**Hand-over note: visit to an industrial oven builder**

The customer wears out contactors on three-phase heaters and small fan motors, which switch every few minutes around the clock. They want a three-phase solid state relay that screws to a heat sink in the cabinet. We expect 30,000 a year.

**Load**
- Three lines, 48 to 530 V AC, 50 or 60 Hz, 50 A in each line continuously.
- Their sink is 0.2 K/W, in air at 40 °C at full load. With the cabinet's air, it warms and cools by about 40 K as ovens start and stop.
- Switching on must not disturb nearby instruments.
- They fit their own semiconductor fuses.

**Control**
- 90 to 140 V AC from a controller output that gives at most 20 mA.
- A lamp on the front shows that control is on.

**Fit**
- Existing sink holes: M4 or M5 on 92.1 x 47.6 mm.
- No more than 115 mm long, 90 mm wide, 40 mm high and 350 g.
- Supply wires arrive on one long side and load wires leave on the other. Both control wires connect at one end.
- Bare wires: 1.5 to 10 mm² for power (up to 4.05 mm across), 0.2 to 2.5 mm² for control (up to 2 mm).
- Electricians tighten to 2.2 N·m on power and 1.1 N·m on control. A power wire must stand a 90 N pull.

**Safety and surroundings**
- IP20 when wired: a 12 mm test finger touches nothing live.
- 4 kV AC test between control, load and sink; overvoltage category III, pollution degree 2.
- Air from -40 to 80 °C, with reduced load above 40 °C.

**Cost**
- Factory cost of 35 euros at most.

**Who makes it**
We are a mid-sized power electronics maker with soldering, potting and test lines. Our regular suppliers cover machining, die casting, moulding, extrusion, sheet metal, stamping, springs, rubber, turned parts, ceramics, circuit boards, plating and fasteners.

The designer's answer:

## What 50 A and 40 K ask for

Each line needs two thyristors back to back, one for each half wave. Each carries 50/√2 = 35 A rms, so I buy bare 1,200 V chips rated 40 A rms, 7 x 10 mm. The crest of 530 V is 750 V. Six chips at 25 W lose 150 W, and the sink alone then stands at 40 + 150 x 0.2 = 70 °C. The path from chip to sink must add little, insulate for 4 kV and survive the 40 K swings.

Three ready-made isolated modules would do the switching. The cost aim rules them out: we would pay for three bases and three cases, and still need a finger-safe cover.

## Small tiles on an aluminium plate

Each chip is soldered to a copper lead frame, 14.2 x 14.8 x 1.2 mm, which spreads the heat. The frame sits on 0.63 mm of alumina, soldered to a 3.2 mm aluminium plate. Solder wets neither of them bare: nickel on the plate and metallised tile faces aren't in the model yet. The alumina costs about 0.63 mm/(24 W/m·K x 210 mm²) = 0.12 K/W, or 3 K at 25 W. I estimate 0.35 K/W for the whole path of one chip, which puts the chips near 80 °C.

A copper plate would spread heat better, but 23.1 cm³ weighs 207 g in copper against 62 g in aluminium. The extra 145 g would take the relay over the 350 g limit.

Aluminium expands about 17 µm/m·K more than alumina. One ceramic for all six chips would be 63.8 x 43.6 mm, with its corner 38.6 mm from the centre. Over 40 K the solder there, 0.25 mm thick, shears 10 %. Six tiles of 21 x 21.6 mm bring the corner to 15 mm and the shear to 4 %. Each tile keeps a bare rim of 3.4 mm, so the surface path is 4.0 mm from frame to plate and 7.2 mm between frames, all under gel.

## The board goes over the chips

The control board is 87.4 x 37.6 mm. Beside the power stage it would need 43.6 + 37.6 = 81.2 mm of width, plus two terminal rows of about 11 mm: too wide. Above the clamps it would block the screwdrivers, and its 13 mm capacitor would take the height past 40 mm. So it lies between the terminal rows, 10.6 mm above the sink face.

Twelve thin copper leads rise from the chips and frames into the board. Their points find the holes when the board is lowered. Two brass control terminals and two ledges carry the board.

## Quiet switching from 20 mA

Each pole has two zero-crossing optocouplers in series, so it turns on near zero voltage. One 800 V coupler would leave only 50 V above the crest. Their lamps and the green LED share one current.

A resistor that drops 140 V at 14 mA burns 2 W inside a potted box. A 270 nF capacitor drops it with almost no heat. At 140 V and 60 Hz it passes about 2π x 60 Hz x 270 nF x 140 V = 14 mA.

## A housing for force, a cover for fingers

One moulding could hold nuts and gel and also form the roof, but then nobody could pour, solder or fit the board from above. I split it.

The inner housing is screwed to the plate by four 3 x 12 screws. It holds the gel, the nuts and the wire stalls. A 90 N pull acts 20.4 mm above the plate, and the screw rows are 59 mm apart: 90 x 20.4/59 = 31 N, shared by two screws. The outer cover takes none of the wires' pull and snaps onto two spring catches.

Both are glass-filled, flame-retardant PA6, injection moulded. The housing opens in a straight pull. The cover needs a slide on each long side for its entries.

## Terminals folded after the housing is on

The power terminal is copper strip, 12 x 1.2 mm: 50/14.4 = 3.5 A/mm² in the riser, 4.2 in the 10 mm foot and at most 5.6 beside the screw hole. Its screw pad reaches 32.8 mm from the centre line, while the housing's well is only 22.2 mm to each side. With the pad already bent, the housing could not pass, and a wider well would leave no floor for the nuts. So the terminal is soldered upright and the pad is folded over its nut afterwards. A slot takes up height errors.

The stall is 12.3 mm wide. Half the screw plus a 10 mm² wire is 2.09 + 4.05 = 6.14 mm, only 0.01 mm inside the half width of 6.15. Moulding tolerance can use that up, so the stall must widen. Between neighbouring risers, fins on the well wall make the shortest path about 8 mm.

## Keeping the screw in and the finger out

I buy 8-32 and 6-32 screws with captive square washers, and barbed steel nuts. The power screw can rise 6.7 mm before its head meets the cover. Its thread leaves the nut after 6.55 mm, so as drawn it cannot jack the roof up (0.15 mm to spare, tolerances still to be added up), and its tip is still in the terminal.

The screwdriver holes, 6.8 and 5.1 mm, are smaller than the heads. A power screw that is backed off brings its live head to 0.6 mm below the front, and a round 12 mm tip sinks 1.1 mm into the hole. So a rim, 3 mm high and 1.5 mm thick, stands round each hole and puts that head 3.6 mm below its top. Even a slimmer tip, of 4 mm radius, sinks only 4 - √(4² - 3.4²) = 1.9 mm.

Each power entry narrows from 18 to 10.8 mm, with a baffle that leaves 5.6 mm of height and a hanging rib that leaves 4.0 mm under it.

## Stamping, gel and order of assembly

At 30,000 a year, dies and moulds pay. Plate, frames, straps, leads and terminals are stamped, with inside bend radii of one thickness. The tiles stay plain rectangles.

1. Stack plate, tiles, frames, chips, straps, leads and upright terminals in a jig and reflow once.
2. Press the nuts into the housing, lower it onto a bead of sealant and screw it down.
3. Fold the pads and pour soft silicone gel to 9 mm, 0.6 mm above the straps.
4. Fit the board with its LED and control terminals, fit the clamp screws, solder the leads and test.
5. Pour the second gel to 17.4 mm, over the couplers. Air stays above it, so both gels can swell.
6. Glue in the lens, snap the cover on and test the insulation.

## Check against the brief

- **Size:** met, 104.2 x 79.7 x 38.5 mm of 115 x 90 x 40, with the rims round the screwdriver holes.
- **Mass:** about 270 g, under 350 g by estimate; to be weighed.
- **Sink holes:** met, open slots 5.2 mm wide on 92.1 x 47.6 mm. The cover's corner frames overhang to 3.0 mm from the screw axes, so screws go in from the plate's ends and the driver shank must be under 6 mm.
- **Wire sides:** met. The two control wires connect at one end, but enter from opposite long sides.
- **50 A on the 0.2 K/W sink, 48 to 530 V:** about 80 °C at the chips by estimate; to be tested.
- **Switching every few minutes, 40 K swings:** not yet met by estimate, and to be tested. The solder under the tiles is the weak spot, and so is the plate's crown, which must come out flat. At 4 % shear, handbook fatigue curves give the solder only hundreds of swings, so it needs a thicker layer or a plate that expands less before release.
- **Quiet switching:** to be tested.
- **Control, 90 to 140 V under 20 mA:** 14 mA worked out at 140 V, and 7.6 mA at 90 V and 50 Hz, where the couplers must still fire; to be tested. The charging surge stays open: 20 mA at 198 V crest needs 9.9 kΩ, which burns 2 W again, so the customer must say what surge the output bears.
- **Lamp:** a green LED stands under a window in the front; its brightness at 90 V is to be tested.
- **Wires, torque and pull:** to be tested. A round 4.05 mm wire leaves only 2.5 mm of power thread in the nut until the strands flatten. Ring lugs fit only with the cover off, and then without IP20. Control ferrules must be long or have no collar.
- **IP20:** to be tested with screws tight and backed off, with the jointed test finger, whose tip is slimmer than a round one. The worst place is a live, unused power clamp whose screw is backed off: there the rim leaves 3.6 - 1.9 = 1.7 mm between the head and a tip of 4 mm radius.
- **4 kV, category III, pollution degree 2:** to be tested.
- **-40 to 80 °C:** to be tested. The current allowed above 40 °C is still to be worked out.
- **Cost:** not costed; the parts must be priced against the 35 euros. Bare chips, one reflow, an aluminium plate and standard clamp screws serve it.

Up to about 3 mA leaks when off, so the relay does not isolate. Its plate is earthed only through the fixing screws and the sink.

design.py (build123d, millimetres) builds the pieces and their assembly, and ends with product, the parts list, where each made piece names the folder of its shop programs. Its other words: bodies: what moves as one, the first standing still; joins: how the copies of a body hold; joints: a tree, each at 0 in the pose drawn; stops: copies that meet at the end of a range; couples: gears, screws, belts and cables; order: each copy with the way it comes from, and how far; show: about six seconds of the product at work; stands: false if it is held, hung or bolted down; mounted: what a wall, door or bench holds; set: formed after fitting; in_place: wound, tied or threaded where it sits; limbs: a latch, tab or flap that bends as part of its piece; yearly: how many are made in a year; spec: the ratings, loads, sizes and flows of such a product.

FILE: design.py
"""Three-phase panel-mount solid state relay: 50 A, 48 to 530 V AC, zero-voltage switching, control 90 to 140 V AC."""
from collections import namedtuple
from functools import cache
from math import cos, radians, sin, sqrt, tan

from build123d import *


# The pieces are drawn upright: heights count from the heat sink face, the line side is +y, the control end +x.
HEIGHT, WIDTH = 35.5, 79.7
POLE_PITCH, ROW_Y = 19.3, 27.75
CONTROL_X, CONTROL_Y = 45.9, 9.5
TERMINAL_Z = 23.6  # the face that a wire lies on
PLAY = 0.1

# Baseplate: mates with a heat sink tapped M4 or M5 to the three-phase relay footprint
PLATE_L, PLATE_W, PLATE_T, PLATE_R = 101.3, 73.2, 3.2, 0.7
SLOTS_X, SLOTS_Y, SLOT_W = 92.1, 47.6, 5.2

# Cover
DRAFT = 0.5  # on all outer walls
BODY_L, BODY_W, WING_L, WING_W, CORNER_R, EDGE_R = 80.2, 75.2, 104.2, 37.4, 0.8, 0.3
WALL, RIM_Z, ROOF_Z, LIP_GAP = 1.5, 1.7, 33.9, 0.2
FRAME_L, FRAME_Z, SMALL_FRAME_W = 59.6, 20.1, 41.6
SILL_Z, THROAT_TOP, MOUTH_TOP = 22.6, 33.8, 34.7
MOUTH_W, MOUTH_Z, MOUTH_DEPTH, THROAT_W, THROAT_Y = 18, 21, 1.2, 10.8, 36.5
BAFFLE_Y, BAFFLE_T, BAFFLE_Z = 35.3, 1.2, 28.2
RIB_W, RIB_Z, RIB_TOP, RIB_ROOT_W, RIB_TIP_W = 1.3, 26.6, 34.1, 5, 2.6
SMALL_THROAT_W, SMALL_CHAMFER, SMALL_BACK_Y, SMALL_BAFFLE_Z = 8.4, 0.9, 18.2, 26.8
SMALL_RIB_W, SMALL_RIB_TIP_W, SMALL_RIB_Z, SMALL_RIB_CHAMFER = 3.8, 1.5, 25, 0.7
POWER_HOLE, CONTROL_HOLE, HOLE_RIM_H, LAMP_X, LAMP_HOLE = 6.8, 5.1, 3, 37, 5.4
FULL_HEIGHT = HEIGHT + HOLE_RIM_H  # with the rims round the screwdriver holes
STOP_Y, STOP_T, STOP_Z, STOP_RIB_L, KEY_L, KEY_Z = 21.7, 1.2, 23.8, 4, 16, 28
HEAD_RECESS, HEAD_GAP, LEAD_IN, SMALL_RAMP_Z = 0.5, 0.3, 1.8, 23.9
LENS_DOME, LENS_FLANGE, LENS_FLANGE_T = 0.6, 8, 1

# Power stage: each chip has a small tile of its own, whose margin and edge give 4 of creepage
INSULATOR_W, INSULATOR_L, INSULATOR_T, INSULATOR_GAP, MARGIN = 21, 21.6, 0.63, 0.4, 3.4
PAD_W, PAD_L, PAD_T, PAD_R = INSULATOR_W - 2 * MARGIN, INSULATOR_L - 2 * MARGIN, 1.2, 0.8
CHIP_W, CHIP_L, CHIP_T, CHIP_X, CHIP_Y = 7, 10, 0.4, 3.2, 9
STRAP_W, STRAP_T, STRAP_X, STRAP_END, STRAP_SPAN, STRAP_RISE = 5, 1.2, 3.7, 10.6, 6, 1.8
LEAD_W, LEAD_T, LEAD_FOOT, LEAD_LOOP, LEAD_H, LEAD_X, LEAD_Y = 1.2, 0.4, 4, 1.8, 8.6, 3.7, 12.8
LEAD_TIP_W, LEAD_TIP_L = 0.4, 1.2
TERMINAL_W, TERMINAL_T, TERMINAL_HOLE, TERMINAL_SLOT = 12, 1.2, 4.6, 5.2
FOOT_W, FOOT_Y, FOOT_TOP, RISER_Y, TERMINAL_END_Y = 10, 15, 8, 21.4, 32.8
STAGE_PITCH, STAGE_Y = INSULATOR_W + INSULATOR_GAP, (INSULATOR_L + INSULATOR_GAP) / 2
PAD_Z = PLATE_T + INSULATOR_T
CHIP_Z = PAD_Z + PAD_T
DECK_Z = TERMINAL_Z - TERMINAL_T

# Control terminal, as thick as the power terminals
CONTROL_W, CONTROL_BORE, NECK_W = 7.4, 3.9, 2.6
TAIL_X, TAIL_W, TAIL_Z = 37.5, 1.4, 9.6

# Housing, its screws and the nuts
HOUSING_L, HOUSING_W, HOUSING_END_X, HOUSING_END_W = 75.6, 71.4, 50.2, 33.4
HOUSING_WALL, HOUSING_RIB = 1.5, 1.3
POWER_NUT_AF, CONTROL_NUT_AF, NUT_L, NUT_GRIP, SCREW_GAP = 7.94, 6.35, 6.35, 0.04, 0.3
WELL_L, WELL_W, WELL_WALL, BAY_X, BAY_W = 67, 44.4, 2, (-48.2, 40.4), 29.4
WELL_DRAFT, ANVIL_R, FIN_Y, FIN_L, FIN_Z = 1.5, 1, 19.2, 4.6, 26
LEDGE_L, LEDGE_X, LEDGE_Y = 3, -41, 13.7
STALL_W, STALL_BACK_W, BARRIER_Z, BARRIER_END_Y = 12.3, 13.4, 33.5, 33.8
SMALL_STALL_W, JAMB_W, JAMB_L, JAMB_MOUTH_W = 7.8, 7, 0.8, 9
RAMP_Y, RAMP_L = 33.3, 1.8
CATCH_W, CATCH_T, CATCH_ROOT_Z, CATCH_SLIT = 10.2, 1.4, 6.5, 2
BARB, BARB_Z, BARB_LEAD = 0.8, 22.75, 0.6
POST_X, POST_Y, POST_D, POST_PILOT, POST_CORE, POST_CORE_Z = 32.5, 29.5, 7, 2.6, 3.8, 14
FIXING_D, FIXING_L, FIXING_HEAD, FIXING_HOLE, FIXING_SINK = 3, 12, 5.5, 3.4, 6.5
BOSS_Z = DECK_Z - NUT_L - HOUSING_WALL

# Board, lamp and gel
BOARD_Z, BOARD_T, BOARD_W, BOARD_GAP = 10.6, 1.6, 37.6, 0.6
LEAD_HOLE, TAIL_HOLE, LED_HOLE, BOX_HOLE, BOX_PITCH = 1.6, 2.2, 0.9, 1.2, 15
LED_D, LED_H, LED_FLANGE, LED_FLANGE_T, LED_WIRE, LED_PITCH, LED_Z = 3, 5.2, 3.8, 1, 0.5, 2.54, 27
GEL_Z, POTTING_Z = 9, 17.4

# The board's parts: the room that each package takes, then each part's package, x, y and angle
PACKAGES = {"0805": (2.9, 1.4, 0.8), "1206": (4.1, 1.8, 0.9), "1210": (4.1, 2.7, 2), "1812": (5.5, 3.4, 2), "2010": (5.9, 2.7, 1.3),
            "box": (18, 6, 13), "SMA": (6.5, 3, 2.5), "SOD": (2.7, 1.4, 2.5), "DIP6": (11.1, 8.9, 4.3), "fuse": (4.1, 1.8, 2)}
POLE_PARTS = {"U1": ("DIP6", -4.7, 2.4, 90), "U2": ("DIP6", 4.7, 2.4, 90), "D1": ("SMA", -3.7, 16.4, 0), "D2": ("SMA", 3.7, 16.4, 0),
              "R1": ("2010", 7, 11.4, 90), "R2": ("0805", -7, 11.4, 90), "R3": ("0805", 7, -12.7, -90),
              "R4": ("2010", -4.8, -16.4, 0), "C1": ("1812", 2, -16.4, 0)}
INPUT_PARTS = {"F1": ("fuse", 34.6, 8.4, -90), "R1": ("2010", 36.3, 3.9, 0), "R2": ("2010", 36.3, -6.3, 180),
               "MOV1": ("1812", -35.4, -7.6, -90), "R5": ("1206", -38.6, -7.6, -90), "C2": ("box", -43.2, -2.2, 90),
               "D1": ("SOD", -35.6, 8.6, 180), "D2": ("SOD", -35.6, 11.2, 180), "D3": ("SOD", -39.2, 8.6, 180), "D4": ("SOD", -39.2, 11.2, 180),
               "C1": ("1210", -36, 2.4, 180), "R3": ("1206", -33.2, -0.8, 0), "R4": ("1206", -36, 5.6, 180)}

# Wire clamps: SEMS terminal screws 8-32 and 6-32 UNC, sold with their captive square washers
THREAD_PITCH = 0.794
Screw = namedtuple("Screw", "d length neck neck_l head_d head_side head_h")
POWER_SCREW = Screw(d=4.17, length=9.5, neck=3.6, neck_l=1.7, head_d=8.2, head_side=2.1, head_h=2.9)
CONTROL_SCREW = Screw(d=3.5, length=9.5, neck=2.95, neck_l=1.3, head_d=6.8, head_side=1.7, head_h=2.4)
Washer = namedtuple("Washer", "w t flat screw")
POWER_WASHER = Washer(w=9.6, t=1.2, flat=6.2, screw=POWER_SCREW)
CONTROL_WASHER = Washer(w=7.4, t=0.8, flat=5, screw=CONTROL_SCREW)
SIDE_ANGLE, LIP_ANGLE = 10, 20

POLES = [-POLE_PITCH, 0, POLE_PITCH]
STAGES = [-STAGE_PITCH, 0, STAGE_PITCH]
SIDES = [Rot(Z=0), Rot(Z=180)]
HALF_POLES = [Pos(x, 0) * side for side in SIDES for x in POLES]
HALF_STAGES = [Pos(x, 0) * side for side in SIDES for x in STAGES]
CONTROL_HALVES = [Pos(CONTROL_X, 0) * side for side in SIDES]
POWER_SEATS = [half * Pos(0, ROW_Y) for half in HALF_POLES]
CONTROL_SEATS = [Pos(CONTROL_X, y) for y in (CONTROL_Y, -CONTROL_Y)]
POWER_NUTS = [seat * Pos(Z=DECK_Z - NUT_L) for seat in POWER_SEATS]
CONTROL_TERMINALS = [seat * Rot(Z=90) for seat in CONTROL_SEATS]
CONTROL_NUTS = [seat * Pos(Z=DECK_Z - NUT_L) for seat in CONTROL_TERMINALS]
POSTS = GridLocations(2 * POST_X, 2 * POST_Y, 2, 2).locations
INSULATORS = [half * Pos(0, STAGE_Y, PLATE_T) for half in HALF_STAGES]
PADS = [half * Pos(0, STAGE_Y, PAD_Z) for half in HALF_STAGES]
CHIPS = [half * Pos(-CHIP_X, CHIP_Y, CHIP_Z) for half in HALF_STAGES]
STRAPS = [half * Pos(-STRAP_X, 0, CHIP_Z + STRAP_T / 2) for half in HALF_STAGES]
GATE_LEADS = [half * Pos(-LEAD_X, LEAD_Y, CHIP_Z + CHIP_T + LEAD_T / 2) * Rot(Z=-90) for half in HALF_STAGES]
CATHODE_LEADS = [half * Pos(LEAD_X, LEAD_Y, CHIP_Z + LEAD_T / 2) * Rot(Z=-90) for half in HALF_STAGES]
LEADS = GATE_LEADS + CATHODE_LEADS  # each gate has a lead, and a like one returns its current from the cathode
BOARD_PARTS = INPUT_PARTS | {f"{name[0]}{n}{name[1]}": (package, stage + x, y, angle)
                             for n, stage in enumerate(STAGES, 1) for name, (package, x, y, angle) in POLE_PARTS.items()}

# Middle lines (y, z) of the bent strips
STRAP_PATH = [(-STRAP_END, 0), (-STRAP_SPAN / 2 - STRAP_RISE - CHIP_T, 0), (-STRAP_SPAN / 2, CHIP_T + STRAP_RISE),
              (STRAP_SPAN / 2, CHIP_T + STRAP_RISE), (STRAP_SPAN / 2 + STRAP_RISE, CHIP_T), (STRAP_END, CHIP_T)]
LEAD_PATH = [(-LEAD_FOOT / 2, 0), (LEAD_FOOT / 2, 0), (LEAD_FOOT / 2, LEAD_LOOP), (0, LEAD_LOOP), (0, LEAD_H)]
TERMINAL_PATH = [(y, z + TERMINAL_T / 2) for y, z in [(FOOT_Y, CHIP_Z), (RISER_Y, CHIP_Z), (RISER_Y, DECK_Z), (TERMINAL_END_Y, DECK_Z)]]
CONTROL_PATH = [(-CONTROL_W / 2, DECK_Z + TERMINAL_T / 2), (CONTROL_X - TAIL_X, DECK_Z + TERMINAL_T / 2), (CONTROL_X - TAIL_X, BOARD_Z + BOARD_T)]

# A control stall's (width, y), from its back to the entry: jambs lead a thin wire under the washer
JAMB_Y = CONTROL_Y + SMALL_STALL_W / 2
SMALL_STALL = [(SMALL_STALL_W, JAMB_Y - SMALL_STALL_W), (SMALL_STALL_W, JAMB_Y), (JAMB_W, JAMB_Y), (JAMB_W, JAMB_Y + JAMB_L),
               (JAMB_MOUTH_W, WING_W / 2 - WALL)]

UP = (Align.CENTER, Align.CENTER, Align.MIN)
DOWN = (Align.CENTER, Align.CENTER, Align.MAX)


def level(z):
    return Plane.XY.offset(z)


def below(z):
    """A sketch plane that looks toward the plate."""
    return Plane((0, 0, z), x_dir=(1, 0, 0), z_dir=(0, 0, -1))


def side_plane(y):
    """A sketch plane (x, z) that looks inward from the line side."""
    return Plane.XZ.offset(-y)


def symmetric(*rows):
    """Corners of an outline that is symmetric about x = 0, from rising rows of (width, height)."""
    return [(w / 2, h) for w, h in rows] + [(-w / 2, h) for w, h in reversed(rows)]


def bent_strip(path, t, w):
    """A strip, w wide along x, bent along path with an inside radius of one thickness."""
    with BuildPart() as strip:
        with BuildLine(Plane.YZ) as middle:
            FilletPolyline(*path, radius=1.5 * t)
        start, second = (Vector(0, *point) for point in path[:2])
        with BuildSketch(Plane(start, x_dir=(1, 0, 0), z_dir=second - start)):
            Rectangle(w, t)
        sweep(path=middle.wire())
    return strip.part


def make_baseplate():
    """Struck a little convex, it comes out flat once the tiles are soldered on."""
    with BuildPart() as plate:
        with BuildSketch() as outline:
            Rectangle(PLATE_L, PLATE_W)
            with GridLocations(PLATE_L, SLOTS_Y, 2, 2):
                SlotCenterToCenter(PLATE_L - SLOTS_X, SLOT_W, mode=Mode.SUBTRACT)
            columns = outline.vertices().group_by(Axis.X)
            fillet(columns[0] + columns[-1], PLATE_R)
        extrude(amount=PLATE_T)
        with Locations(below(0)), Locations(*POSTS):
            CounterSinkHole(FIXING_HOLE / 2, FIXING_SINK / 2, counter_sink_angle=90)
    return plate.part


def cover_block(inset, top):
    """The cover's cross-shaped body, inset from its outer walls."""
    waist, shoulder = BODY_L - 2 * inset, WING_W / 2 - inset
    tip = waist - (BODY_W - WING_W) * tan(radians(DRAFT))
    with BuildPart() as block:
        with BuildSketch(level(RIM_Z)) as plan:
            Polygon(*symmetric((waist, shoulder), (tip, BODY_W / 2 - inset)), align=None)
            mirror(about=Plane.XZ)
            Rectangle(WING_L - 2 * inset, 2 * shoulder)
            fillet(plan.vertices(), CORNER_R)
        extrude(amount=top - RIM_Z + 1, taper=DRAFT)
        split(bisect_by=level(top), keep=Keep.BOTTOM)
        if inset:
            fillet(block.faces().sort_by(Axis.Z)[-1].edges(), inset / 3)
    return block.part


def power_entry():
    """The hollow of one funnel round its finger rib."""
    face, flare = WIDTH / 2, (RIB_ROOT_W - RIB_W) / 2
    steps = [(BAFFLE_Y, THROAT_W, SILL_Z, THROAT_TOP), (THROAT_Y, THROAT_W, SILL_Z, THROAT_TOP),
             (face - MOUTH_DEPTH, MOUTH_W - 2 * PLAY, MOUTH_Z + PLAY, MOUTH_TOP - PLAY), (face, MOUTH_W, MOUTH_Z, MOUTH_TOP)]
    with BuildPart() as entry:
        with BuildSketch():
            Polygon(*symmetric(*[(w, y) for y, w, _, _ in steps]), align=None)
        extrude(amount=HEIGHT)
        with BuildSketch(Plane.YZ):
            Polygon(*[(y, low) for y, _, low, _ in steps], *[(y, high) for y, _, _, high in reversed(steps)], align=None)
        extrude(amount=MOUTH_W, both=True, mode=Mode.INTERSECT)
        with BuildPart(mode=Mode.SUBTRACT):
            with BuildSketch():
                Polygon(*symmetric((RIB_ROOT_W, BAFFLE_Y), (RIB_W + PLAY, BAFFLE_Y + flare), (RIB_W, face)), align=None)
            extrude(amount=HEIGHT)
            with BuildSketch(side_plane(face)):
                Polygon(*symmetric((RIB_TIP_W, RIB_Z), (RIB_ROOT_W, BAFFLE_Z), (RIB_ROOT_W, HEIGHT)), align=None)
            extrude(amount=face - BAFFLE_Y, mode=Mode.INTERSECT)
            with Locations((0, face, RIB_TOP)):  # the rib's nose stands free of the mouth
                Box(RIB_ROOT_W, 2 * MOUTH_DEPTH, HEIGHT, align=UP, mode=Mode.SUBTRACT)
    return entry.part


def small_entry(through):
    """The hollow of one corner entry round its pointed rib: open at the control end, blind at the other."""
    face, inside = SMALL_FRAME_W / 2, SMALL_BACK_Y - WALL
    with BuildPart() as entry:
        with BuildSketch(side_plane(face)):
            with Locations((0, (SILL_Z + THROAT_TOP) / 2)):
                Rectangle(SMALL_THROAT_W + 2 * SMALL_CHAMFER, THROAT_TOP - SILL_Z + 2 * SMALL_CHAMFER)
        extrude(amount=SMALL_CHAMFER, taper=45)
        with Locations((0, (face + SMALL_BACK_Y) / 2, SILL_Z)):
            Box(SMALL_THROAT_W, face - SMALL_BACK_Y, THROAT_TOP - SILL_Z, align=UP)
        if through:
            with Locations((0, inside + WALL / 2, SILL_Z)):
                Box(SMALL_THROAT_W, WALL, SMALL_BAFFLE_Z - SILL_Z, align=UP)
            with BuildSketch(Plane.YZ):  # the sill rises to lead the wire onto the terminal
                Polygon((face - SMALL_CHAMFER, SILL_Z), (inside, SMALL_RAMP_Z), (inside, SILL_Z), align=None)
            extrude(amount=SMALL_THROAT_W, both=True, mode=Mode.SUBTRACT)
        with BuildSketch(side_plane(face - SMALL_RIB_CHAMFER)) as rib:
            Polygon(*symmetric((SMALL_RIB_TIP_W, SMALL_RIB_Z), (SMALL_RIB_W, SMALL_BAFFLE_Z), (SMALL_RIB_W, HEIGHT)), align=None)
        extrude(rib.sketch, amount=face - SMALL_RIB_CHAMFER - inside, mode=Mode.SUBTRACT)
        extrude(-rib.sketch.face(), amount=SMALL_RIB_CHAMFER, taper=45, mode=Mode.SUBTRACT)
    return entry.part


def wire_entries():
    power, control, blind = power_entry(), small_entry(True), small_entry(False)
    return ([half * power for half in HALF_POLES] + [half * control for half in CONTROL_HALVES]
            + [Pos(-CONTROL_X, 0) * side * blind for side in SIDES])


def front_holes():
    """Screwdriver holes, smaller than the screw heads, and the hole for the lens."""
    with BuildPart() as holes:
        with BuildSketch(level(ROOF_Z)):
            with Locations(*POWER_SEATS):
                Circle(POWER_HOLE / 2)
            with Locations(*CONTROL_SEATS):
                Circle(CONTROL_HOLE / 2)
            with Locations((LAMP_X, 0)):
                Circle(LAMP_HOLE / 2)
        extrude(amount=HEIGHT)
    return holes.part


@cache
def cover_room():
    """The room inside the cover, with the plate's rebate, a lead-in for each catch and a recess for each screw head."""
    with BuildPart() as room:
        add(cover_block(WALL, ROOF_Z))
        Box(PLATE_L + 2 * LIP_GAP, PLATE_W + 2 * LIP_GAP, PLATE_T, align=UP)
        with BuildSketch(Plane.YZ):
            Polygon(*symmetric((PLATE_W + 2 * LIP_GAP, PLATE_T), (BODY_W - 2 * WALL - PLAY, PLATE_T + LEAD_IN)), align=None)
        extrude(amount=THROAT_W / 2, both=True)
        for seats, screw in [(POWER_SEATS, POWER_SCREW), (CONTROL_SEATS, CONTROL_SCREW)]:
            with Locations(level(ROOF_Z)), Locations(*seats):
                Cylinder(screw.head_d / 2 + HEAD_GAP, 2 * HEAD_RECESS)
    return room.part


def make_cover():
    """The finger-safe shell. It stands on the plate, and its lips reach over the plate's edges."""
    lean = (FRAME_Z - RIM_Z) * tan(radians(DRAFT))
    with BuildPart() as cover:
        add(cover_block(0, HEIGHT))
        with BuildSketch(level(FRAME_Z)):  # raised frames round the wire entries
            Rectangle(FRAME_L, WIDTH)
            Rectangle(WING_L - 2 * lean, SMALL_FRAME_W)
        extrude(amount=HEIGHT - FRAME_Z + 1, taper=DRAFT)
        split(bisect_by=level(HEIGHT), keep=Keep.BOTTOM)
        fillet(cover.faces().sort_by(Axis.Z)[-1].edges(), EDGE_R)
        with BuildSketch(level(HEIGHT)):  # raised rims keep a finger off the screws that are backed out
            for seats, hole in [(POWER_SEATS, POWER_HOLE), (CONTROL_SEATS, CONTROL_HOLE)]:
                with Locations(*seats):
                    Circle(hole / 2 + WALL)
        extrude(amount=HOLE_RIM_H, taper=DRAFT)
        add(cover_room(), mode=Mode.SUBTRACT)
        baffle_w = THROAT_W + 2 * BAFFLE_T  # baffles hide the screw heads from a finger
        with BuildSketch(*[half * side_plane(THROAT_Y).location for half in HALF_POLES]):
            Polygon(*symmetric((RIB_TIP_W, RIB_Z), (RIB_ROOT_W, BAFFLE_Z), (baffle_w, BAFFLE_Z), (baffle_w, ROOF_Z)), align=None)
        extrude(amount=THROAT_Y - BAFFLE_Y + BAFFLE_T)
        with BuildSketch(below(ROOF_Z)):
            with Locations(*[(x, STOP_Y) for x in POLES]):  # walls that stop the wires and keep the washers square
                Rectangle(STALL_W, STOP_T)
                Rectangle(STOP_T, STOP_RIB_L, align=(Align.CENTER, Align.MAX))
            outer = [(CONTROL_X + w / 2 + PLAY, y + LIP_GAP) for w, y in SMALL_STALL]  # the control stalls' outer walls
            Polygon(*[(WING_L / 2 - WALL, outer[n][1]) for n in (0, -1)], *reversed(outer), align=None)
            mirror(about=Plane.XZ)
        extrude(amount=ROOF_Z - STOP_Z, taper=DRAFT)
        with BuildSketch(*[half * Pos(0, STOP_Y, STOP_Z) * Plane.YZ.location for half in HALF_POLES]):  # bevels turn a skewed washer back
            Polygon((-PLAY, 0), (STOP_T / 2, 0), (STOP_T / 2, LEAD_IN), align=None)
        extrude(amount=STALL_W / 2, both=True, mode=Mode.SUBTRACT)
        with BuildSketch(below(ROOF_Z)), Locations((-CONTROL_X, 0)):  # a key that meets those stalls if the cover is turned round
            Rectangle(STOP_T, KEY_L)
        extrude(amount=ROOF_Z - KEY_Z, taper=DRAFT)
        add(wire_entries(), mode=Mode.SUBTRACT)
        add(front_holes(), mode=Mode.SUBTRACT)
    return cover.part


def make_lens():
    r, top = LAMP_HOLE / 2 - PLAY, HEIGHT - ROOF_Z - PLAY
    with BuildPart() as lens:
        with BuildSketch(Plane.XZ):
            with BuildLine():
                Polyline((0, top), (0, 0), (r, 0), (r, top - LENS_DOME))
                TangentArc((0, top), (r, top - LENS_DOME), tangent=(1, 0))
            make_face()
        revolve(axis=Axis.Z)
        Cylinder(LENS_FLANGE / 2, LENS_FLANGE_T, align=DOWN)
    return lens.part


def well_plan(more, width):
    """The well for the gel, with a bay at each end for the input circuit, grown by more."""
    with BuildSketch() as plan:
        Rectangle(WELL_L + 2 * more, width)
        with Locations((sum(BAY_X) / 2, 0)):
            Rectangle(BAY_X[1] - BAY_X[0] + 2 * more, BAY_W + 2 * more)
        fillet(plan.vertices(), CORNER_R)
    return plan.sketch


def fins():
    """They lengthen the creepage between the risers to 8, and guide the board."""
    with BuildPart() as fin:
        for plane, height in [(level(DECK_Z), FIN_Z - DECK_Z), (below(DECK_Z), DECK_Z - BOARD_Z)]:
            with BuildSketch(plane), GridLocations(POLE_PITCH, 2 * FIN_Y + FIN_L, 2, 2):
                Rectangle(HOUSING_RIB, FIN_L)
            extrude(amount=height, taper=DRAFT)
    return fin.part


def ledge_ways():
    """The rooms above the two ledges that bear the board's far end. The control terminals carry its near end."""
    with BuildPart() as ways:
        with BuildSketch(below(DECK_Z)), Locations((LEDGE_X, 0)), GridLocations(0, 2 * LEDGE_Y, 1, 2):
            Rectangle(LEDGE_L, LEDGE_L)
        extrude(amount=DECK_Z - BOARD_Z, taper=DRAFT)
    return ways.part


@cache
def well():
    """The room inside the housing. It widens toward the plate, to slip over the upright terminals and the tiles."""
    flare = (DECK_Z - PLATE_T) * tan(radians(WELL_DRAFT))
    with BuildPart() as room:
        with BuildSketch(level(PLATE_T)):
            add(well_plan(flare, WELL_W + 2 * flare))
        extrude(amount=DECK_Z, taper=WELL_DRAFT)
        split(bisect_by=level(DECK_Z), keep=Keep.BOTTOM)
        with BuildSketch(below(BOARD_Z)), Locations((LEDGE_X, 0)), GridLocations(0, 2 * (LEDGE_Y + flare), 1, 2):
            Rectangle(HOUSING_RIB, LEDGE_L)
        extrude(amount=BOARD_Z, taper=DRAFT, mode=Mode.SUBTRACT)
        add(fins(), mode=Mode.SUBTRACT)
        add(ledge_ways())
    return room.part


@cache
def housing_hollows():
    """Cored from the deck: the nuts' seats, the posts, slits that free the catches, and round edges for the terminals to fold over."""
    edge = HOUSING_W / 2
    with BuildPart() as hollows:
        for nuts, across, screw in [(POWER_NUTS, POWER_NUT_AF, POWER_SCREW), (CONTROL_NUTS, CONTROL_NUT_AF, CONTROL_SCREW)]:
            with BuildSketch(*nuts):
                RegularPolygon(across / 2 - NUT_GRIP, 6, major_radius=False)
            extrude(amount=NUT_L)
            with Locations(*nuts):
                Cylinder(screw.d / 2 + SCREW_GAP, 2 * HOUSING_WALL)
        with BuildSketch(below(DECK_Z)), Locations(*POSTS):
            Circle(POST_CORE / 2)
        extrude(amount=DECK_Z - POST_CORE_Z, taper=DRAFT)
        with BuildSketch(*[side * below(DECK_Z).location for side in SIDES]):
            with Locations((0, edge)), GridLocations(CATCH_W + CATCH_SLIT, 0, 2, 1):
                Rectangle(CATCH_SLIT, 2 * (edge - BARRIER_END_Y))
        extrude(amount=DECK_Z - CATCH_ROOT_Z, taper=DRAFT)
        with BuildSketch(*[side * below(DECK_Z).location for side in SIDES]), Locations((0, RAMP_Y)):
            Rectangle(TERMINAL_W, edge - CATCH_T - RAMP_Y + PLAY / 2, align=(Align.CENTER, Align.MIN))
        extrude(amount=HOUSING_WALL)
        with BuildSketch(*[half * Pos(0, WELL_W / 2, DECK_Z) * Plane.YZ.location for half in HALF_POLES]):
            Rectangle(2 * ANVIL_R, ANVIL_R, align=(Align.CENTER, Align.MAX))
            Circle(ANVIL_R, align=(Align.MIN, Align.MAX), mode=Mode.SUBTRACT)
        extrude(amount=STALL_W / 2, both=True)
    return hollows.part


def make_housing():
    """Sealed and screwed to the plate, it holds the gel, and takes the wiring's torque and pull through the nuts."""
    edge = HOUSING_W / 2
    with BuildPart() as housing:
        with BuildSketch(below(DECK_Z)):  # well wall
            add(well_plan(WELL_WALL, WELL_W + 2 * WELL_WALL))
        with BuildSketch(below(DECK_Z)):  # ribs carry the deck down to the plate
            for pitch in (POLE_PITCH, 2 * POST_X):
                with GridLocations(pitch, 0, 2, 1):
                    Rectangle(HOUSING_WALL, HOUSING_W)
            with Locations((HOUSING_END_X, 0)):
                Rectangle(HOUSING_END_X - BAY_X[1], HOUSING_WALL, align=(Align.MAX, Align.CENTER))
        with BuildSketch(below(DECK_Z)):  # screw posts, and the catches' walls
            with Locations(*POSTS):
                Circle(POST_D / 2)
            with GridLocations(0, HOUSING_W - CATCH_T, 1, 2):
                Rectangle(POLE_PITCH, CATCH_T)
        extrude(amount=DECK_Z, taper=DRAFT)
        split(bisect_by=level(PLATE_T))
        with BuildSketch(below(DECK_Z)) as deck:
            Rectangle(HOUSING_L, HOUSING_W)
            Rectangle(HOUSING_END_X, HOUSING_END_W, align=(Align.MIN, Align.CENTER))
            fillet(deck.vertices(), CORNER_R)
        extrude(amount=HOUSING_WALL, taper=DRAFT)
        with BuildSketch(below(DECK_Z)):  # bosses round the nuts
            for seats, across in [(POWER_SEATS, POWER_NUT_AF), (CONTROL_TERMINALS, CONTROL_NUT_AF)]:
                with Locations(*seats):
                    RegularPolygon(across / 2 + HOUSING_WALL, 6, major_radius=False)
            add(deck.sketch_local, mode=Mode.INTERSECT)
        extrude(amount=DECK_Z - BOSS_Z, taper=DRAFT)
        # A stall takes 10 mm2 beside the screw, 5 degrees aslant. The pad fills its floor, and the wall keeps the strands at the washer.
        stall = [(STALL_BACK_W, WELL_W / 2), (STALL_W, ROW_Y), (STALL_W, BARRIER_END_Y)]
        with BuildSketch(*[half * Pos(Z=DECK_Z) for half in HALF_POLES]):
            Polygon(*symmetric(*[(w + 2 * HOUSING_RIB, y) for w, y in stall]), align=None)
            Polygon(*symmetric(*stall), align=None, mode=Mode.SUBTRACT)
        with BuildSketch(Pos(CONTROL_X, 0, DECK_Z)):  # back and inner wall of each control stall, with a gap for the terminal's neck
            back = SMALL_STALL[0][1] - HOUSING_RIB
            with Locations((BAY_X[1] - CONTROL_X, back)):
                Rectangle(HOUSING_END_X - BAY_X[1], HOUSING_RIB, align=Align.MIN)
                Rectangle(CONTROL_X - BAY_X[1], HOUSING_END_W / 2 - back, align=Align.MIN)
            Polygon(*symmetric(*SMALL_STALL), align=None, mode=Mode.SUBTRACT)
            with Locations((0, CONTROL_Y)):
                Rectangle(2 * SMALL_STALL_W, NECK_W + 2 * PLAY, mode=Mode.SUBTRACT)
            mirror(about=Plane.XZ)
        extrude(amount=BARRIER_Z - DECK_Z, taper=DRAFT)
        with Locations(*CONTROL_HALVES), Locations((0, JAMB_Y, DECK_Z)):  # floors, level with the control terminals
            Box(SMALL_THROAT_W, HOUSING_END_W / 2 - JAMB_Y, TERMINAL_T, align=(Align.CENTER, Align.MIN, Align.MIN))
        with BuildSketch(*[half * Plane.YZ.location for half in HALF_POLES if half.position.X]):  # ramps onto the outer poles' terminals
            Polygon((RAMP_Y, DECK_Z), (edge, DECK_Z), (edge - RAMP_L, TERMINAL_Z), (RAMP_Y, TERMINAL_Z), align=None)
        extrude(amount=(STALL_W + HOUSING_RIB) / 2, both=True)
        # The catches snap over the middle entries' sills. Pressed in with a screwdriver, they let the cover off.
        with BuildSketch(*[side * Pos(Y=edge) * Plane.YZ.location for side in SIDES]):
            Polygon((PLAY / 2 - CATCH_T, DECK_Z), (0, DECK_Z), (0, BARB_Z), (BARB, BARB_Z), (BARB, TERMINAL_Z - BARB_LEAD),
                    (BARB - BARB_LEAD, TERMINAL_Z), (PLAY / 2 - CATCH_T, TERMINAL_Z), align=None)
        extrude(amount=CATCH_W / 2, both=True)
        add(fins())
        add([well(), housing_hollows()], mode=Mode.SUBTRACT)
        with BuildSketch(level(PLATE_T)), Locations(*POSTS):
            Circle(POST_PILOT / 2)
        extrude(amount=POST_CORE_Z - PLATE_T + 1, taper=DRAFT, mode=Mode.SUBTRACT)
    return housing.part


def make_housing_screw():
    """Its head sinks below the heat sink face."""
    with BuildPart() as screw:
        Cylinder(FIXING_D / 2, FIXING_L, align=DOWN)
        Cone(FIXING_D / 2, FIXING_HEAD / 2, (FIXING_HEAD - FIXING_D) / 2, align=DOWN)
        with PolarLocations(0, 2, angular_range=180):
            Box(FIXING_D * 0.8, FIXING_D / 5, FIXING_D / 2, align=DOWN, mode=Mode.SUBTRACT)
    return screw.part


def make_insulator():
    with BuildPart() as insulator:
        Box(INSULATOR_W, INSULATOR_L, INSULATOR_T, align=UP)
    return insulator.part


def make_lead_frame():
    with BuildPart() as frame:
        with BuildSketch():
            RectangleRounded(PAD_W, PAD_L, PAD_R)
        extrude(amount=PAD_T)
    return frame.part


def make_thyristor():
    """Anode below, cathode on top, gate at the outer end of the top."""
    with BuildPart() as chip:
        Box(CHIP_W, CHIP_L, CHIP_T, align=UP)
    return chip.part


def make_cathode_strap():
    """It arches over the chip's edge, and gives as the pole heats."""
    return bent_strip(STRAP_PATH, STRAP_T, STRAP_W)


def make_gate_lead():
    """The pin stands over the middle of its sole, on a loop that gives. Its point finds the board's hole."""
    with BuildPart() as lead:
        add(bent_strip(LEAD_PATH, LEAD_T, LEAD_W))
        with BuildSketch(Plane.XZ):
            Polygon(*symmetric((LEAD_W, -LEAD_T), (LEAD_W, LEAD_H - LEAD_TIP_L), (LEAD_TIP_W, LEAD_H)), align=None)
        extrude(amount=LEAD_FOOT, both=True, mode=Mode.INTERSECT)
    return lead.part


def make_power_terminal(path=TERMINAL_PATH):
    """Foot, riser and screw pad: 14.4 mm2 of copper for 50 A. It is soldered with the pad upright and folded over its nut later,
    so that the slot takes up all errors in height."""
    corner, end = (Vector(0, *point) for point in path[-2:])
    way = (end - corner).normalized()
    with BuildPart() as terminal:
        add(bent_strip(path, TERMINAL_T, TERMINAL_W))
        with GridLocations(FOOT_W + TERMINAL_W, 0, 2, 1):
            Box(TERMINAL_W, 2 * ROW_Y, FOOT_TOP, align=UP, mode=Mode.SUBTRACT)
        with BuildSketch(Plane(end - way * (TERMINAL_END_Y - ROW_Y), x_dir=way, z_dir=way.cross(Vector(1, 0, 0)))):
            SlotOverall(TERMINAL_SLOT, TERMINAL_HOLE)
        extrude(amount=TERMINAL_T, both=True, mode=Mode.SUBTRACT)
    return terminal.part


def make_control_terminal():
    """Screw pad, and a neck that bends down to stand on the board, with a tail through it."""
    with BuildPart() as terminal:
        add(bent_strip(CONTROL_PATH, TERMINAL_T, NECK_W))
        with Locations((0, *CONTROL_PATH[-1])):
            Box(TAIL_W, TERMINAL_T, CONTROL_PATH[-1][1] - TAIL_Z, align=DOWN)
        with Locations((0, 0, TERMINAL_Z)):
            Box(CONTROL_W, CONTROL_W, TERMINAL_T, align=DOWN)
            Hole(CONTROL_BORE / 2)
    return terminal.part


def washer_path(size, angle):
    """The middle line across a clamp washer, both edges bent down by angle."""
    edge, z = (size.w - size.flat) / 2, -size.t / 2
    y, low = size.flat / 2 + edge * cos(radians(angle)), z - edge * sin(radians(angle))
    return [(-y, low), (-size.flat / 2, z), (size.flat / 2, z), (y, low)]


def washer_height(size):
    return size.t / 2 * cos(radians(LIP_ANGLE)) - washer_path(size, LIP_ANGLE)[0][1]


def make_washer(size):
    """Two sloping sides keep the wire in, and two lips bite it. The thread is rolled behind it, so the screw lifts it."""
    lip_w = size.flat - 4 * PLAY
    with BuildPart() as washer:
        add(bent_strip(washer_path(size, SIDE_ANGLE), size.t, size.w), rotation=(0, 0, 90))
        Box(lip_w, size.w, size.w, mode=Mode.SUBTRACT)
        add(bent_strip(washer_path(size, LIP_ANGLE), size.t, lip_w))
        Hole(size.screw.neck / 2 + PLAY)
    return washer.part


def make_screw(size):
    r = size.head_d / 2
    with BuildPart() as screw:
        with BuildSketch(Plane.XZ):
            with BuildLine():
                Polyline((0, size.head_h), (0, -size.length), (size.d / 2, -size.length), (size.d / 2, -size.neck_l),
                         (size.neck / 2, -size.neck_l), (size.neck / 2, 0), (r, 0), (r, size.head_side))
                TangentArc((0, size.head_h), (r, size.head_side), tangent=(1, 0))
            make_face()
        revolve(axis=Axis.Z)
        chamfer(screw.edges().sort_by(Axis.Z)[0], THREAD_PITCH / 2)
        for plane in (Plane.XZ, Plane.YZ):  # cross recess
            with BuildSketch(plane):
                Polygon(*symmetric((size.d / 4, size.head_h / 4), (1.1 * size.d, size.head_h)), align=None)
            extrude(amount=size.d / 8, both=True, mode=Mode.SUBTRACT)
        with Locations((0, 0, size.head_side - PLAY)):  # slot
            Box(size.head_d, size.d / 4, size.head_h, align=UP, mode=Mode.SUBTRACT)
    return screw.part


def screw_lift(washer, hole):
    """How far a screw backs out until its dome meets the edge of the screwdriver hole.
    Its thread has left the nut by then, and its tip is still in the terminal."""
    size = washer.screw
    dome = size.head_h - size.head_side
    radius = (size.head_d ** 2 / 4 + dome ** 2) / (2 * dome)
    return ROOF_Z + HEAD_RECESS - TERMINAL_Z - washer_height(washer) - size.head_h + radius - sqrt(radius ** 2 - hole ** 2 / 4)


def make_nut(across, screw):
    with BuildPart() as nut:
        with BuildSketch():
            RegularPolygon(across / 2, 6, major_radius=False)
            Circle(screw.d / 2, mode=Mode.SUBTRACT)
        extrude(amount=NUT_L)
    return nut.part


def make_board():
    with BuildPart() as board:
        with BuildSketch():
            add(well_plan(-BOARD_GAP, BOARD_W))
            with Locations(*[(x, 0) for x in STAGES]), GridLocations(2 * LEAD_X, 2 * LEAD_Y, 2, 2):
                Circle(LEAD_HOLE / 2, mode=Mode.SUBTRACT)
            with Locations((TAIL_X, 0)), GridLocations(0, 2 * CONTROL_Y, 1, 2):
                Circle(TAIL_HOLE / 2, mode=Mode.SUBTRACT)
            with Locations((LAMP_X, 0)), GridLocations(LED_PITCH, 0, 2, 1):
                Circle(LED_HOLE / 2, mode=Mode.SUBTRACT)
            with Locations(INPUT_PARTS["C2"][1:3]), GridLocations(0, BOX_PITCH, 1, 2):
                Circle(BOX_HOLE / 2, mode=Mode.SUBTRACT)
        extrude(amount=BOARD_T)
    return board.part


def make_led():
    """A 3 mm lamp that stands on its full leads under the lens."""
    with BuildPart() as led:
        Cylinder(LED_D / 2, LED_H, align=UP)
        fillet(led.edges().sort_by(Axis.Z)[-1], LED_D / 2 - PLAY)
        Cylinder(LED_FLANGE / 2, LED_FLANGE_T, align=UP)
        with GridLocations(LED_PITCH, 0, 2, 1):
            Box(LED_WIRE, LED_WIRE, LED_Z - TAIL_Z, align=DOWN)
    return led.part


def resin(low, high, buried):
    """What fills the well between two levels, round the pieces that stand in it."""
    with BuildPart() as fill:
        add(well())
        split(bisect_by=level(high), keep=Keep.BOTTOM)
        split(bisect_by=level(low), keep=Keep.TOP)
        for piece, places in buried:
            with Locations(*places):
                add(piece, mode=Mode.SUBTRACT)
    return fill.part


def make_gel():
    return resin(0, GEL_Z, [(make_insulator(), INSULATORS), (make_lead_frame(), PADS), (make_thyristor(), CHIPS),
                            (make_cathode_strap(), STRAPS), (make_gate_lead(), LEADS), (make_power_terminal(), HALF_POLES)])


def make_potting():
    """As soft as the gel under it, and open to the air in the cover, so that both swell and shrink freely."""
    parts = [(Box(*PACKAGES[package], align=UP), [Pos(x, y, BOARD_Z + BOARD_T) * Rot(Z=angle)]) for package, x, y, angle in BOARD_PARTS.values()]
    soldered_board = extrude(well_plan(-BOARD_GAP, BOARD_W), BOARD_T)
    return resin(GEL_Z, POTTING_Z, [(soldered_board, [Pos(Z=BOARD_Z)]), (make_gate_lead(), LEADS), (make_power_terminal(), HALF_POLES),
                                    (make_control_terminal(), CONTROL_TERMINALS), (make_led(), [Pos(LAMP_X, 0, LED_Z)]), *parts])

if __name__ == "__main__":
    over = Location((0, 0, FULL_HEIGHT), (180, 0, 0))
    insulator, lead_frame, thyristor = make_insulator(), make_lead_frame(), make_thyristor()
    strap, lead, housing_screw = make_cathode_strap(), make_gate_lead(), make_housing_screw()
    power_nut, control_nut = make_nut(POWER_NUT_AF, POWER_SCREW), make_nut(CONTROL_NUT_AF, CONTROL_SCREW)
    power_terminal, power_screw, power_washer = make_power_terminal(), make_screw(POWER_SCREW), make_washer(POWER_WASHER)
    control_terminal, control_screw, control_washer = make_control_terminal(), make_screw(CONTROL_SCREW), make_washer(CONTROL_WASHER)
    power_clamps = [over * seat * Pos(Z=TERMINAL_Z + washer_height(POWER_WASHER)) for seat in POWER_SEATS]
    control_clamps = [over * seat * Pos(Z=TERMINAL_Z + washer_height(CONTROL_WASHER)) * side for seat, side in zip(CONTROL_SEATS, SIDES)]
    assembly = Compound(children=[
        over * make_baseplate(),  # Baseplate-1
        over * make_cover(),  # Cover-1
        over * make_housing(),  # Housing-1
        *[over * post * below((FIXING_SINK - FIXING_HEAD) / 2).location * housing_screw for post in POSTS],  # Housing screw
        over * Pos(LAMP_X, 0, ROOF_Z) * make_lens(),  # Lens-1
        *[over * place * insulator for place in INSULATORS],  # Insulator
        *[over * place * lead_frame for place in PADS],  # Lead frame
        *[over * place * thyristor for place in CHIPS],  # Thyristor
        *[over * place * strap for place in STRAPS],  # Cathode strap
        *[over * place * lead for place in LEADS],  # Gate lead
        *[over * place * power_terminal for place in HALF_POLES],  # Power terminal
        *[over * place * power_nut for place in POWER_NUTS],  # Power nut
        *[place * power_washer for place in power_clamps],  # Power washer
        *[place * Rot(Z=45) * power_screw for place in power_clamps],  # Power screw
        *[over * place * control_terminal for place in CONTROL_TERMINALS],  # Control terminal
        *[over * place * control_nut for place in CONTROL_NUTS],  # Control nut
        *[place * control_washer for place in control_clamps],  # Control washer
        *[place * Rot(Z=45) * control_screw for place in control_clamps],  # Control screw
        over * Pos(Z=BOARD_Z) * make_board(),  # Board-1
        over * Pos(LAMP_X, 0, LED_Z) * make_led(),  # LED-1
        over * make_gel(),  # Gel-1
        over * make_potting(),  # Potting-1
    ])


def copies(name, count):
    return [f"{name}-{n}" for n in range(1, count + 1)]


def thread(size):
    return [{"male": True, "d": size.d, "pitch": THREAD_PITCH, "from": [0, 0, -size.neck_l], "to": [0, 0, -size.length]}]


def nut_thread(size):
    return [{"male": False, "d": size.d, "pitch": THREAD_PITCH, "from": [0, 0, 0], "to": [0, 0, NUT_L]}]


def put(*names):
    return {"put": list(names), "from": FRONT, "travel": 40}


FRONT = [0, 0, -1]
POWER_SEMS, CONTROL_SEMS = ({"bought": f"SEMS terminal screw {size} UNC x 3/8, hardened, with captive square wire clamp",
                             "material": "steel", "finish": "zinc steel"} for size in ("8-32", "6-32"))
POWER_NUT, CONTROL_NUT = ({"bought": f"barbed hexagon press-in nut for plastics {size} x 1/4", "material": "steel", "finish": "zinc steel"}
                          for size in ("8-32 UNC, 5/16", "6-32 UNC, 1/4"))
NUTS = copies("Power nut", 6) + copies("Control nut", 2)
Clamp = namedtuple("Clamp", "name screw washer terminal at lift")
CLAMPS = [Clamp(name, f"{kind} screw-{n}", f"{kind} washer-{n}", f"{kind} terminal-{n}", [seat.position.X, -seat.position.Y, FULL_HEIGHT - TERMINAL_Z], lift)
          for kind, names, seats, lift in [("Power", "L3 L2 L1 T3 T2 T1", POWER_SEATS, screw_lift(POWER_WASHER, POWER_HOLE)),
                                           ("Control", "A1 A2", CONTROL_SEATS, screw_lift(CONTROL_WASHER, CONTROL_HOLE))]
          for n, (name, seat) in enumerate(zip(names.split(), seats), 1)]

# Each chip's strap lands on the opposite frame, so the two chips of a pole lie back to back.
# A jig holds the whole stage for one reflow. Spacer wires keep the solder under the tiles 0.25 thick; solder isn't drawn
SOLDERED = [pair for n in range(1, 7) for pair in [
    (f"Lead frame-{n}", f"Insulator-{n}"), (f"Thyristor-{n}", f"Lead frame-{n}"),
    (f"Cathode strap-{n}", f"Thyristor-{n}"), (f"Cathode strap-{n}", f"Lead frame-{(n + 2) % 6 + 1}"),
    (f"Gate lead-{n}", f"Thyristor-{n}"), (f"Gate lead-{n + 6}", f"Lead frame-{n}"), (f"Power terminal-{n}", f"Lead frame-{n}")]]
SOLDERED += [(name, "Baseplate-1") for name in copies("Insulator", 6)]
SOLDERED += [(name, "Board-1") for name in copies("Gate lead", 12) + copies("Control terminal", 2) + ["LED-1"]]

product = {
    "name": "Three-phase panel-mount solid state relay, 50 A",
    "yearly": 30000,
    "pieces": {
        "Baseplate": {"folder": "baseplate", "material": "aluminium 5052-H32", "finish": "aluminium"},
        "Cover": {"folder": "cover", "material": "PA6-GF30 V0", "finish": "#353e4f plastic"},
        "Housing": {"folder": "housing", "material": "PA6-GF30 V0", "finish": "#353e4f plastic"},
        "Lens": {"folder": "lens", "material": "PC V0", "finish": "clear"},
        "Insulator": {"folder": "insulator", "material": "ceramic Al2O3"},
        "Lead frame": {"folder": "lead_frame", "material": "copper ETP", "finish": "tin"},
        "Cathode strap": {"folder": "cathode_strap", "material": "copper ETP", "finish": "tin"},
        "Gate lead": {"folder": "gate_lead", "material": "copper ETP", "finish": "tin"},
        "Power terminal": {"folder": "power_terminal", "material": "copper ETP", "finish": "tin", "set": True},
        "Control terminal": {"folder": "control_terminal", "material": "brass C260", "finish": "tin"},
        "Board": {"folder": "board", "material": "FR4"},
        "Gel": {"folder": "gel", "material": "silicone gel", "finish": "clear"},
        "Potting": {"folder": "potting", "material": "silicone gel", "finish": "black rubber"},
        "Thyristor": {"bought": "thyristor chip 1200 V 40 A rms, 7 x 10, 25 W loss", "material": "crystal silicon", "finish": "dark grey", "grams": 0.07},
        "LED": {"bought": "high-brightness green LED 3 mm, 20 mA, long leads", "finish": "green plastic", "grams": 0.15},
        "Power screw": POWER_SEMS | {"threads": thread(POWER_SCREW)},
        "Power washer": POWER_SEMS,
        "Control screw": CONTROL_SEMS | {"threads": thread(CONTROL_SCREW)},
        "Control washer": CONTROL_SEMS,
        "Power nut": POWER_NUT | {"threads": nut_thread(POWER_SCREW)},
        "Control nut": CONTROL_NUT | {"threads": nut_thread(CONTROL_SCREW)},
        "Housing screw": {"bought": "countersunk thread-forming screw for plastics 3 x 12", "material": "steel", "finish": "zinc steel",
                          "threads": [{"male": True, "d": FIXING_D, "pitch": -1.34, "from": [0, 0, (FIXING_D - FIXING_HEAD) / 2], "to": [0, 0, -FIXING_L]}]},
    },
    "bodies": {"relay": ["Baseplate-1"], **{f"{c.name} screw": [c.screw] for c in CLAMPS}, **{f"{c.name} washer": [c.washer] for c in CLAMPS}},
    "joins": [[a, b, "solder"] for a, b in SOLDERED] + [[name, "Housing-1", "press"] for name in NUTS] + [
        ["Housing-1", "Baseplate-1", "glue"], ["Gel-1", "Baseplate-1", "glue"], ["Potting-1", "Housing-1", "glue"],
        ["Potting-1", "Board-1", "glue"], ["Lens-1", "Cover-1", "glue"], ["Cover-1", "Housing-1", "snap"]],
    # A washer also swivels a little, until it meets a wall, and tilts up to 5 degrees on a single wire
    "joints": [joint for c in CLAMPS for joint in [
        {"name": c.name, "type": "screw", "on": "relay", "moves": f"{c.name} screw", "at": c.at, "axis": FRONT,
         "pitch": THREAD_PITCH, "range": [0, 360 * c.lift / THREAD_PITCH]},
        {"name": f"{c.name} clamp", "type": "slide", "on": "relay", "moves": f"{c.name} washer", "at": c.at, "axis": FRONT, "range": [0, c.lift]}]],
    "stops": [stop for c in CLAMPS for stop in [
        {"joint": c.name, "at": 360 * c.lift / THREAD_PITCH, "between": [c.screw, "Cover-1"]},
        {"joint": f"{c.name} clamp", "at": 0, "between": [c.washer, c.terminal]}]],
    # A washer has no thread: it rides on its screw's neck, with up to 0.5 of play
    "couples": [{"follows": f"{c.name} clamp", "drive": c.name, "ratio": THREAD_PITCH / 360, "between": [c.washer, c.screw]} for c in CLAMPS],
    "limbs": [{"name": f"{name} catch", "of": "Housing-1", "at": [0, side * (CATCH_T - HOUSING_W) / 2, FULL_HEIGHT - CATCH_ROOT_Z], "axis": [side, 0, 0],
               "box": [[-CATCH_W / 2 - PLAY, side * BARRIER_END_Y, CATCH_ROOT_Z], [CATCH_W / 2 + PLAY, side * WIDTH / 2, HEIGHT]], "range": [0, 2.5]}
              for name, side in [("line", 1), ("load", -1)]],
    "order": [
        {"put": ["Baseplate-1"]}, put(*copies("Insulator", 6)), put(*copies("Lead frame", 6)), put(*copies("Thyristor", 6)),
        put(*copies("Cathode strap", 6)), put(*copies("Gate lead", 12)), put(*copies("Power terminal", 6)),
        {"group": "housing", "steps": [{"put": ["Housing-1"]}, put(*NUTS)]}, put("@housing"),
        {"put": copies("Housing screw", 4), "from": [0, 0, 1], "travel": 20},  # the power terminals are folded after this
        {"put": ["Gel-1"], "in_place": "poured"},
        {"group": "control board", "steps": [{"put": ["Board-1"]}, put("LED-1", *copies("Control terminal", 2))]}, put("@control board"),
        *[put(c.screw, c.washer) for c in CLAMPS], {"put": ["Potting-1"], "in_place": "poured"},
        {"group": "cover", "steps": [{"put": ["Cover-1"]}, {"put": ["Lens-1"], "from": [0, 0, 1], "travel": 40}]}, put("@cover")],
    "show": [{"move": {c.name: 1800 for c in CLAMPS}, "seconds": 2}, {"move": {c.name: 0 for c in CLAMPS}, "seconds": 2}, {"light": True, "seconds": 2}],
    "stands": False,
    "mounted": ["Baseplate-1"],
    # The plate is earthed by its four bolts, and the load's semiconductor fuses stand outside the relay.
    "spec": {"volts": 530, "amps": 50, "hz": 50, "ka": 0.715, "bil_kv": 6, "watts_lost": 150, "cooling": "conduction to a heat sink of 0.2 K/W",
             "ip": 20, "grams": 270, "size": [None, WIDTH, FULL_HEIGHT],
             "mates": [["Baseplate-1", "three-phase relay base, four slots 5.2 on 92.1 x 47.6", [0, 0, FULL_HEIGHT], [0, 0, 1]],
                       ["Power terminal-1", "8-32 wire clamp, 1.5 to 10 mm2"], ["Control terminal-1", "6-32 wire clamp, 0.2 to 2.5 mm2"]],
             "loads": [{"joint": "L1", "newton_metres": 2.2}, {"joint": "A1", "newton_metres": 1.1},
                       {"on": "Power terminal-1", "newtons": 90, "way": [0, -1, 0], "at": CLAMPS[0].at}]},
}
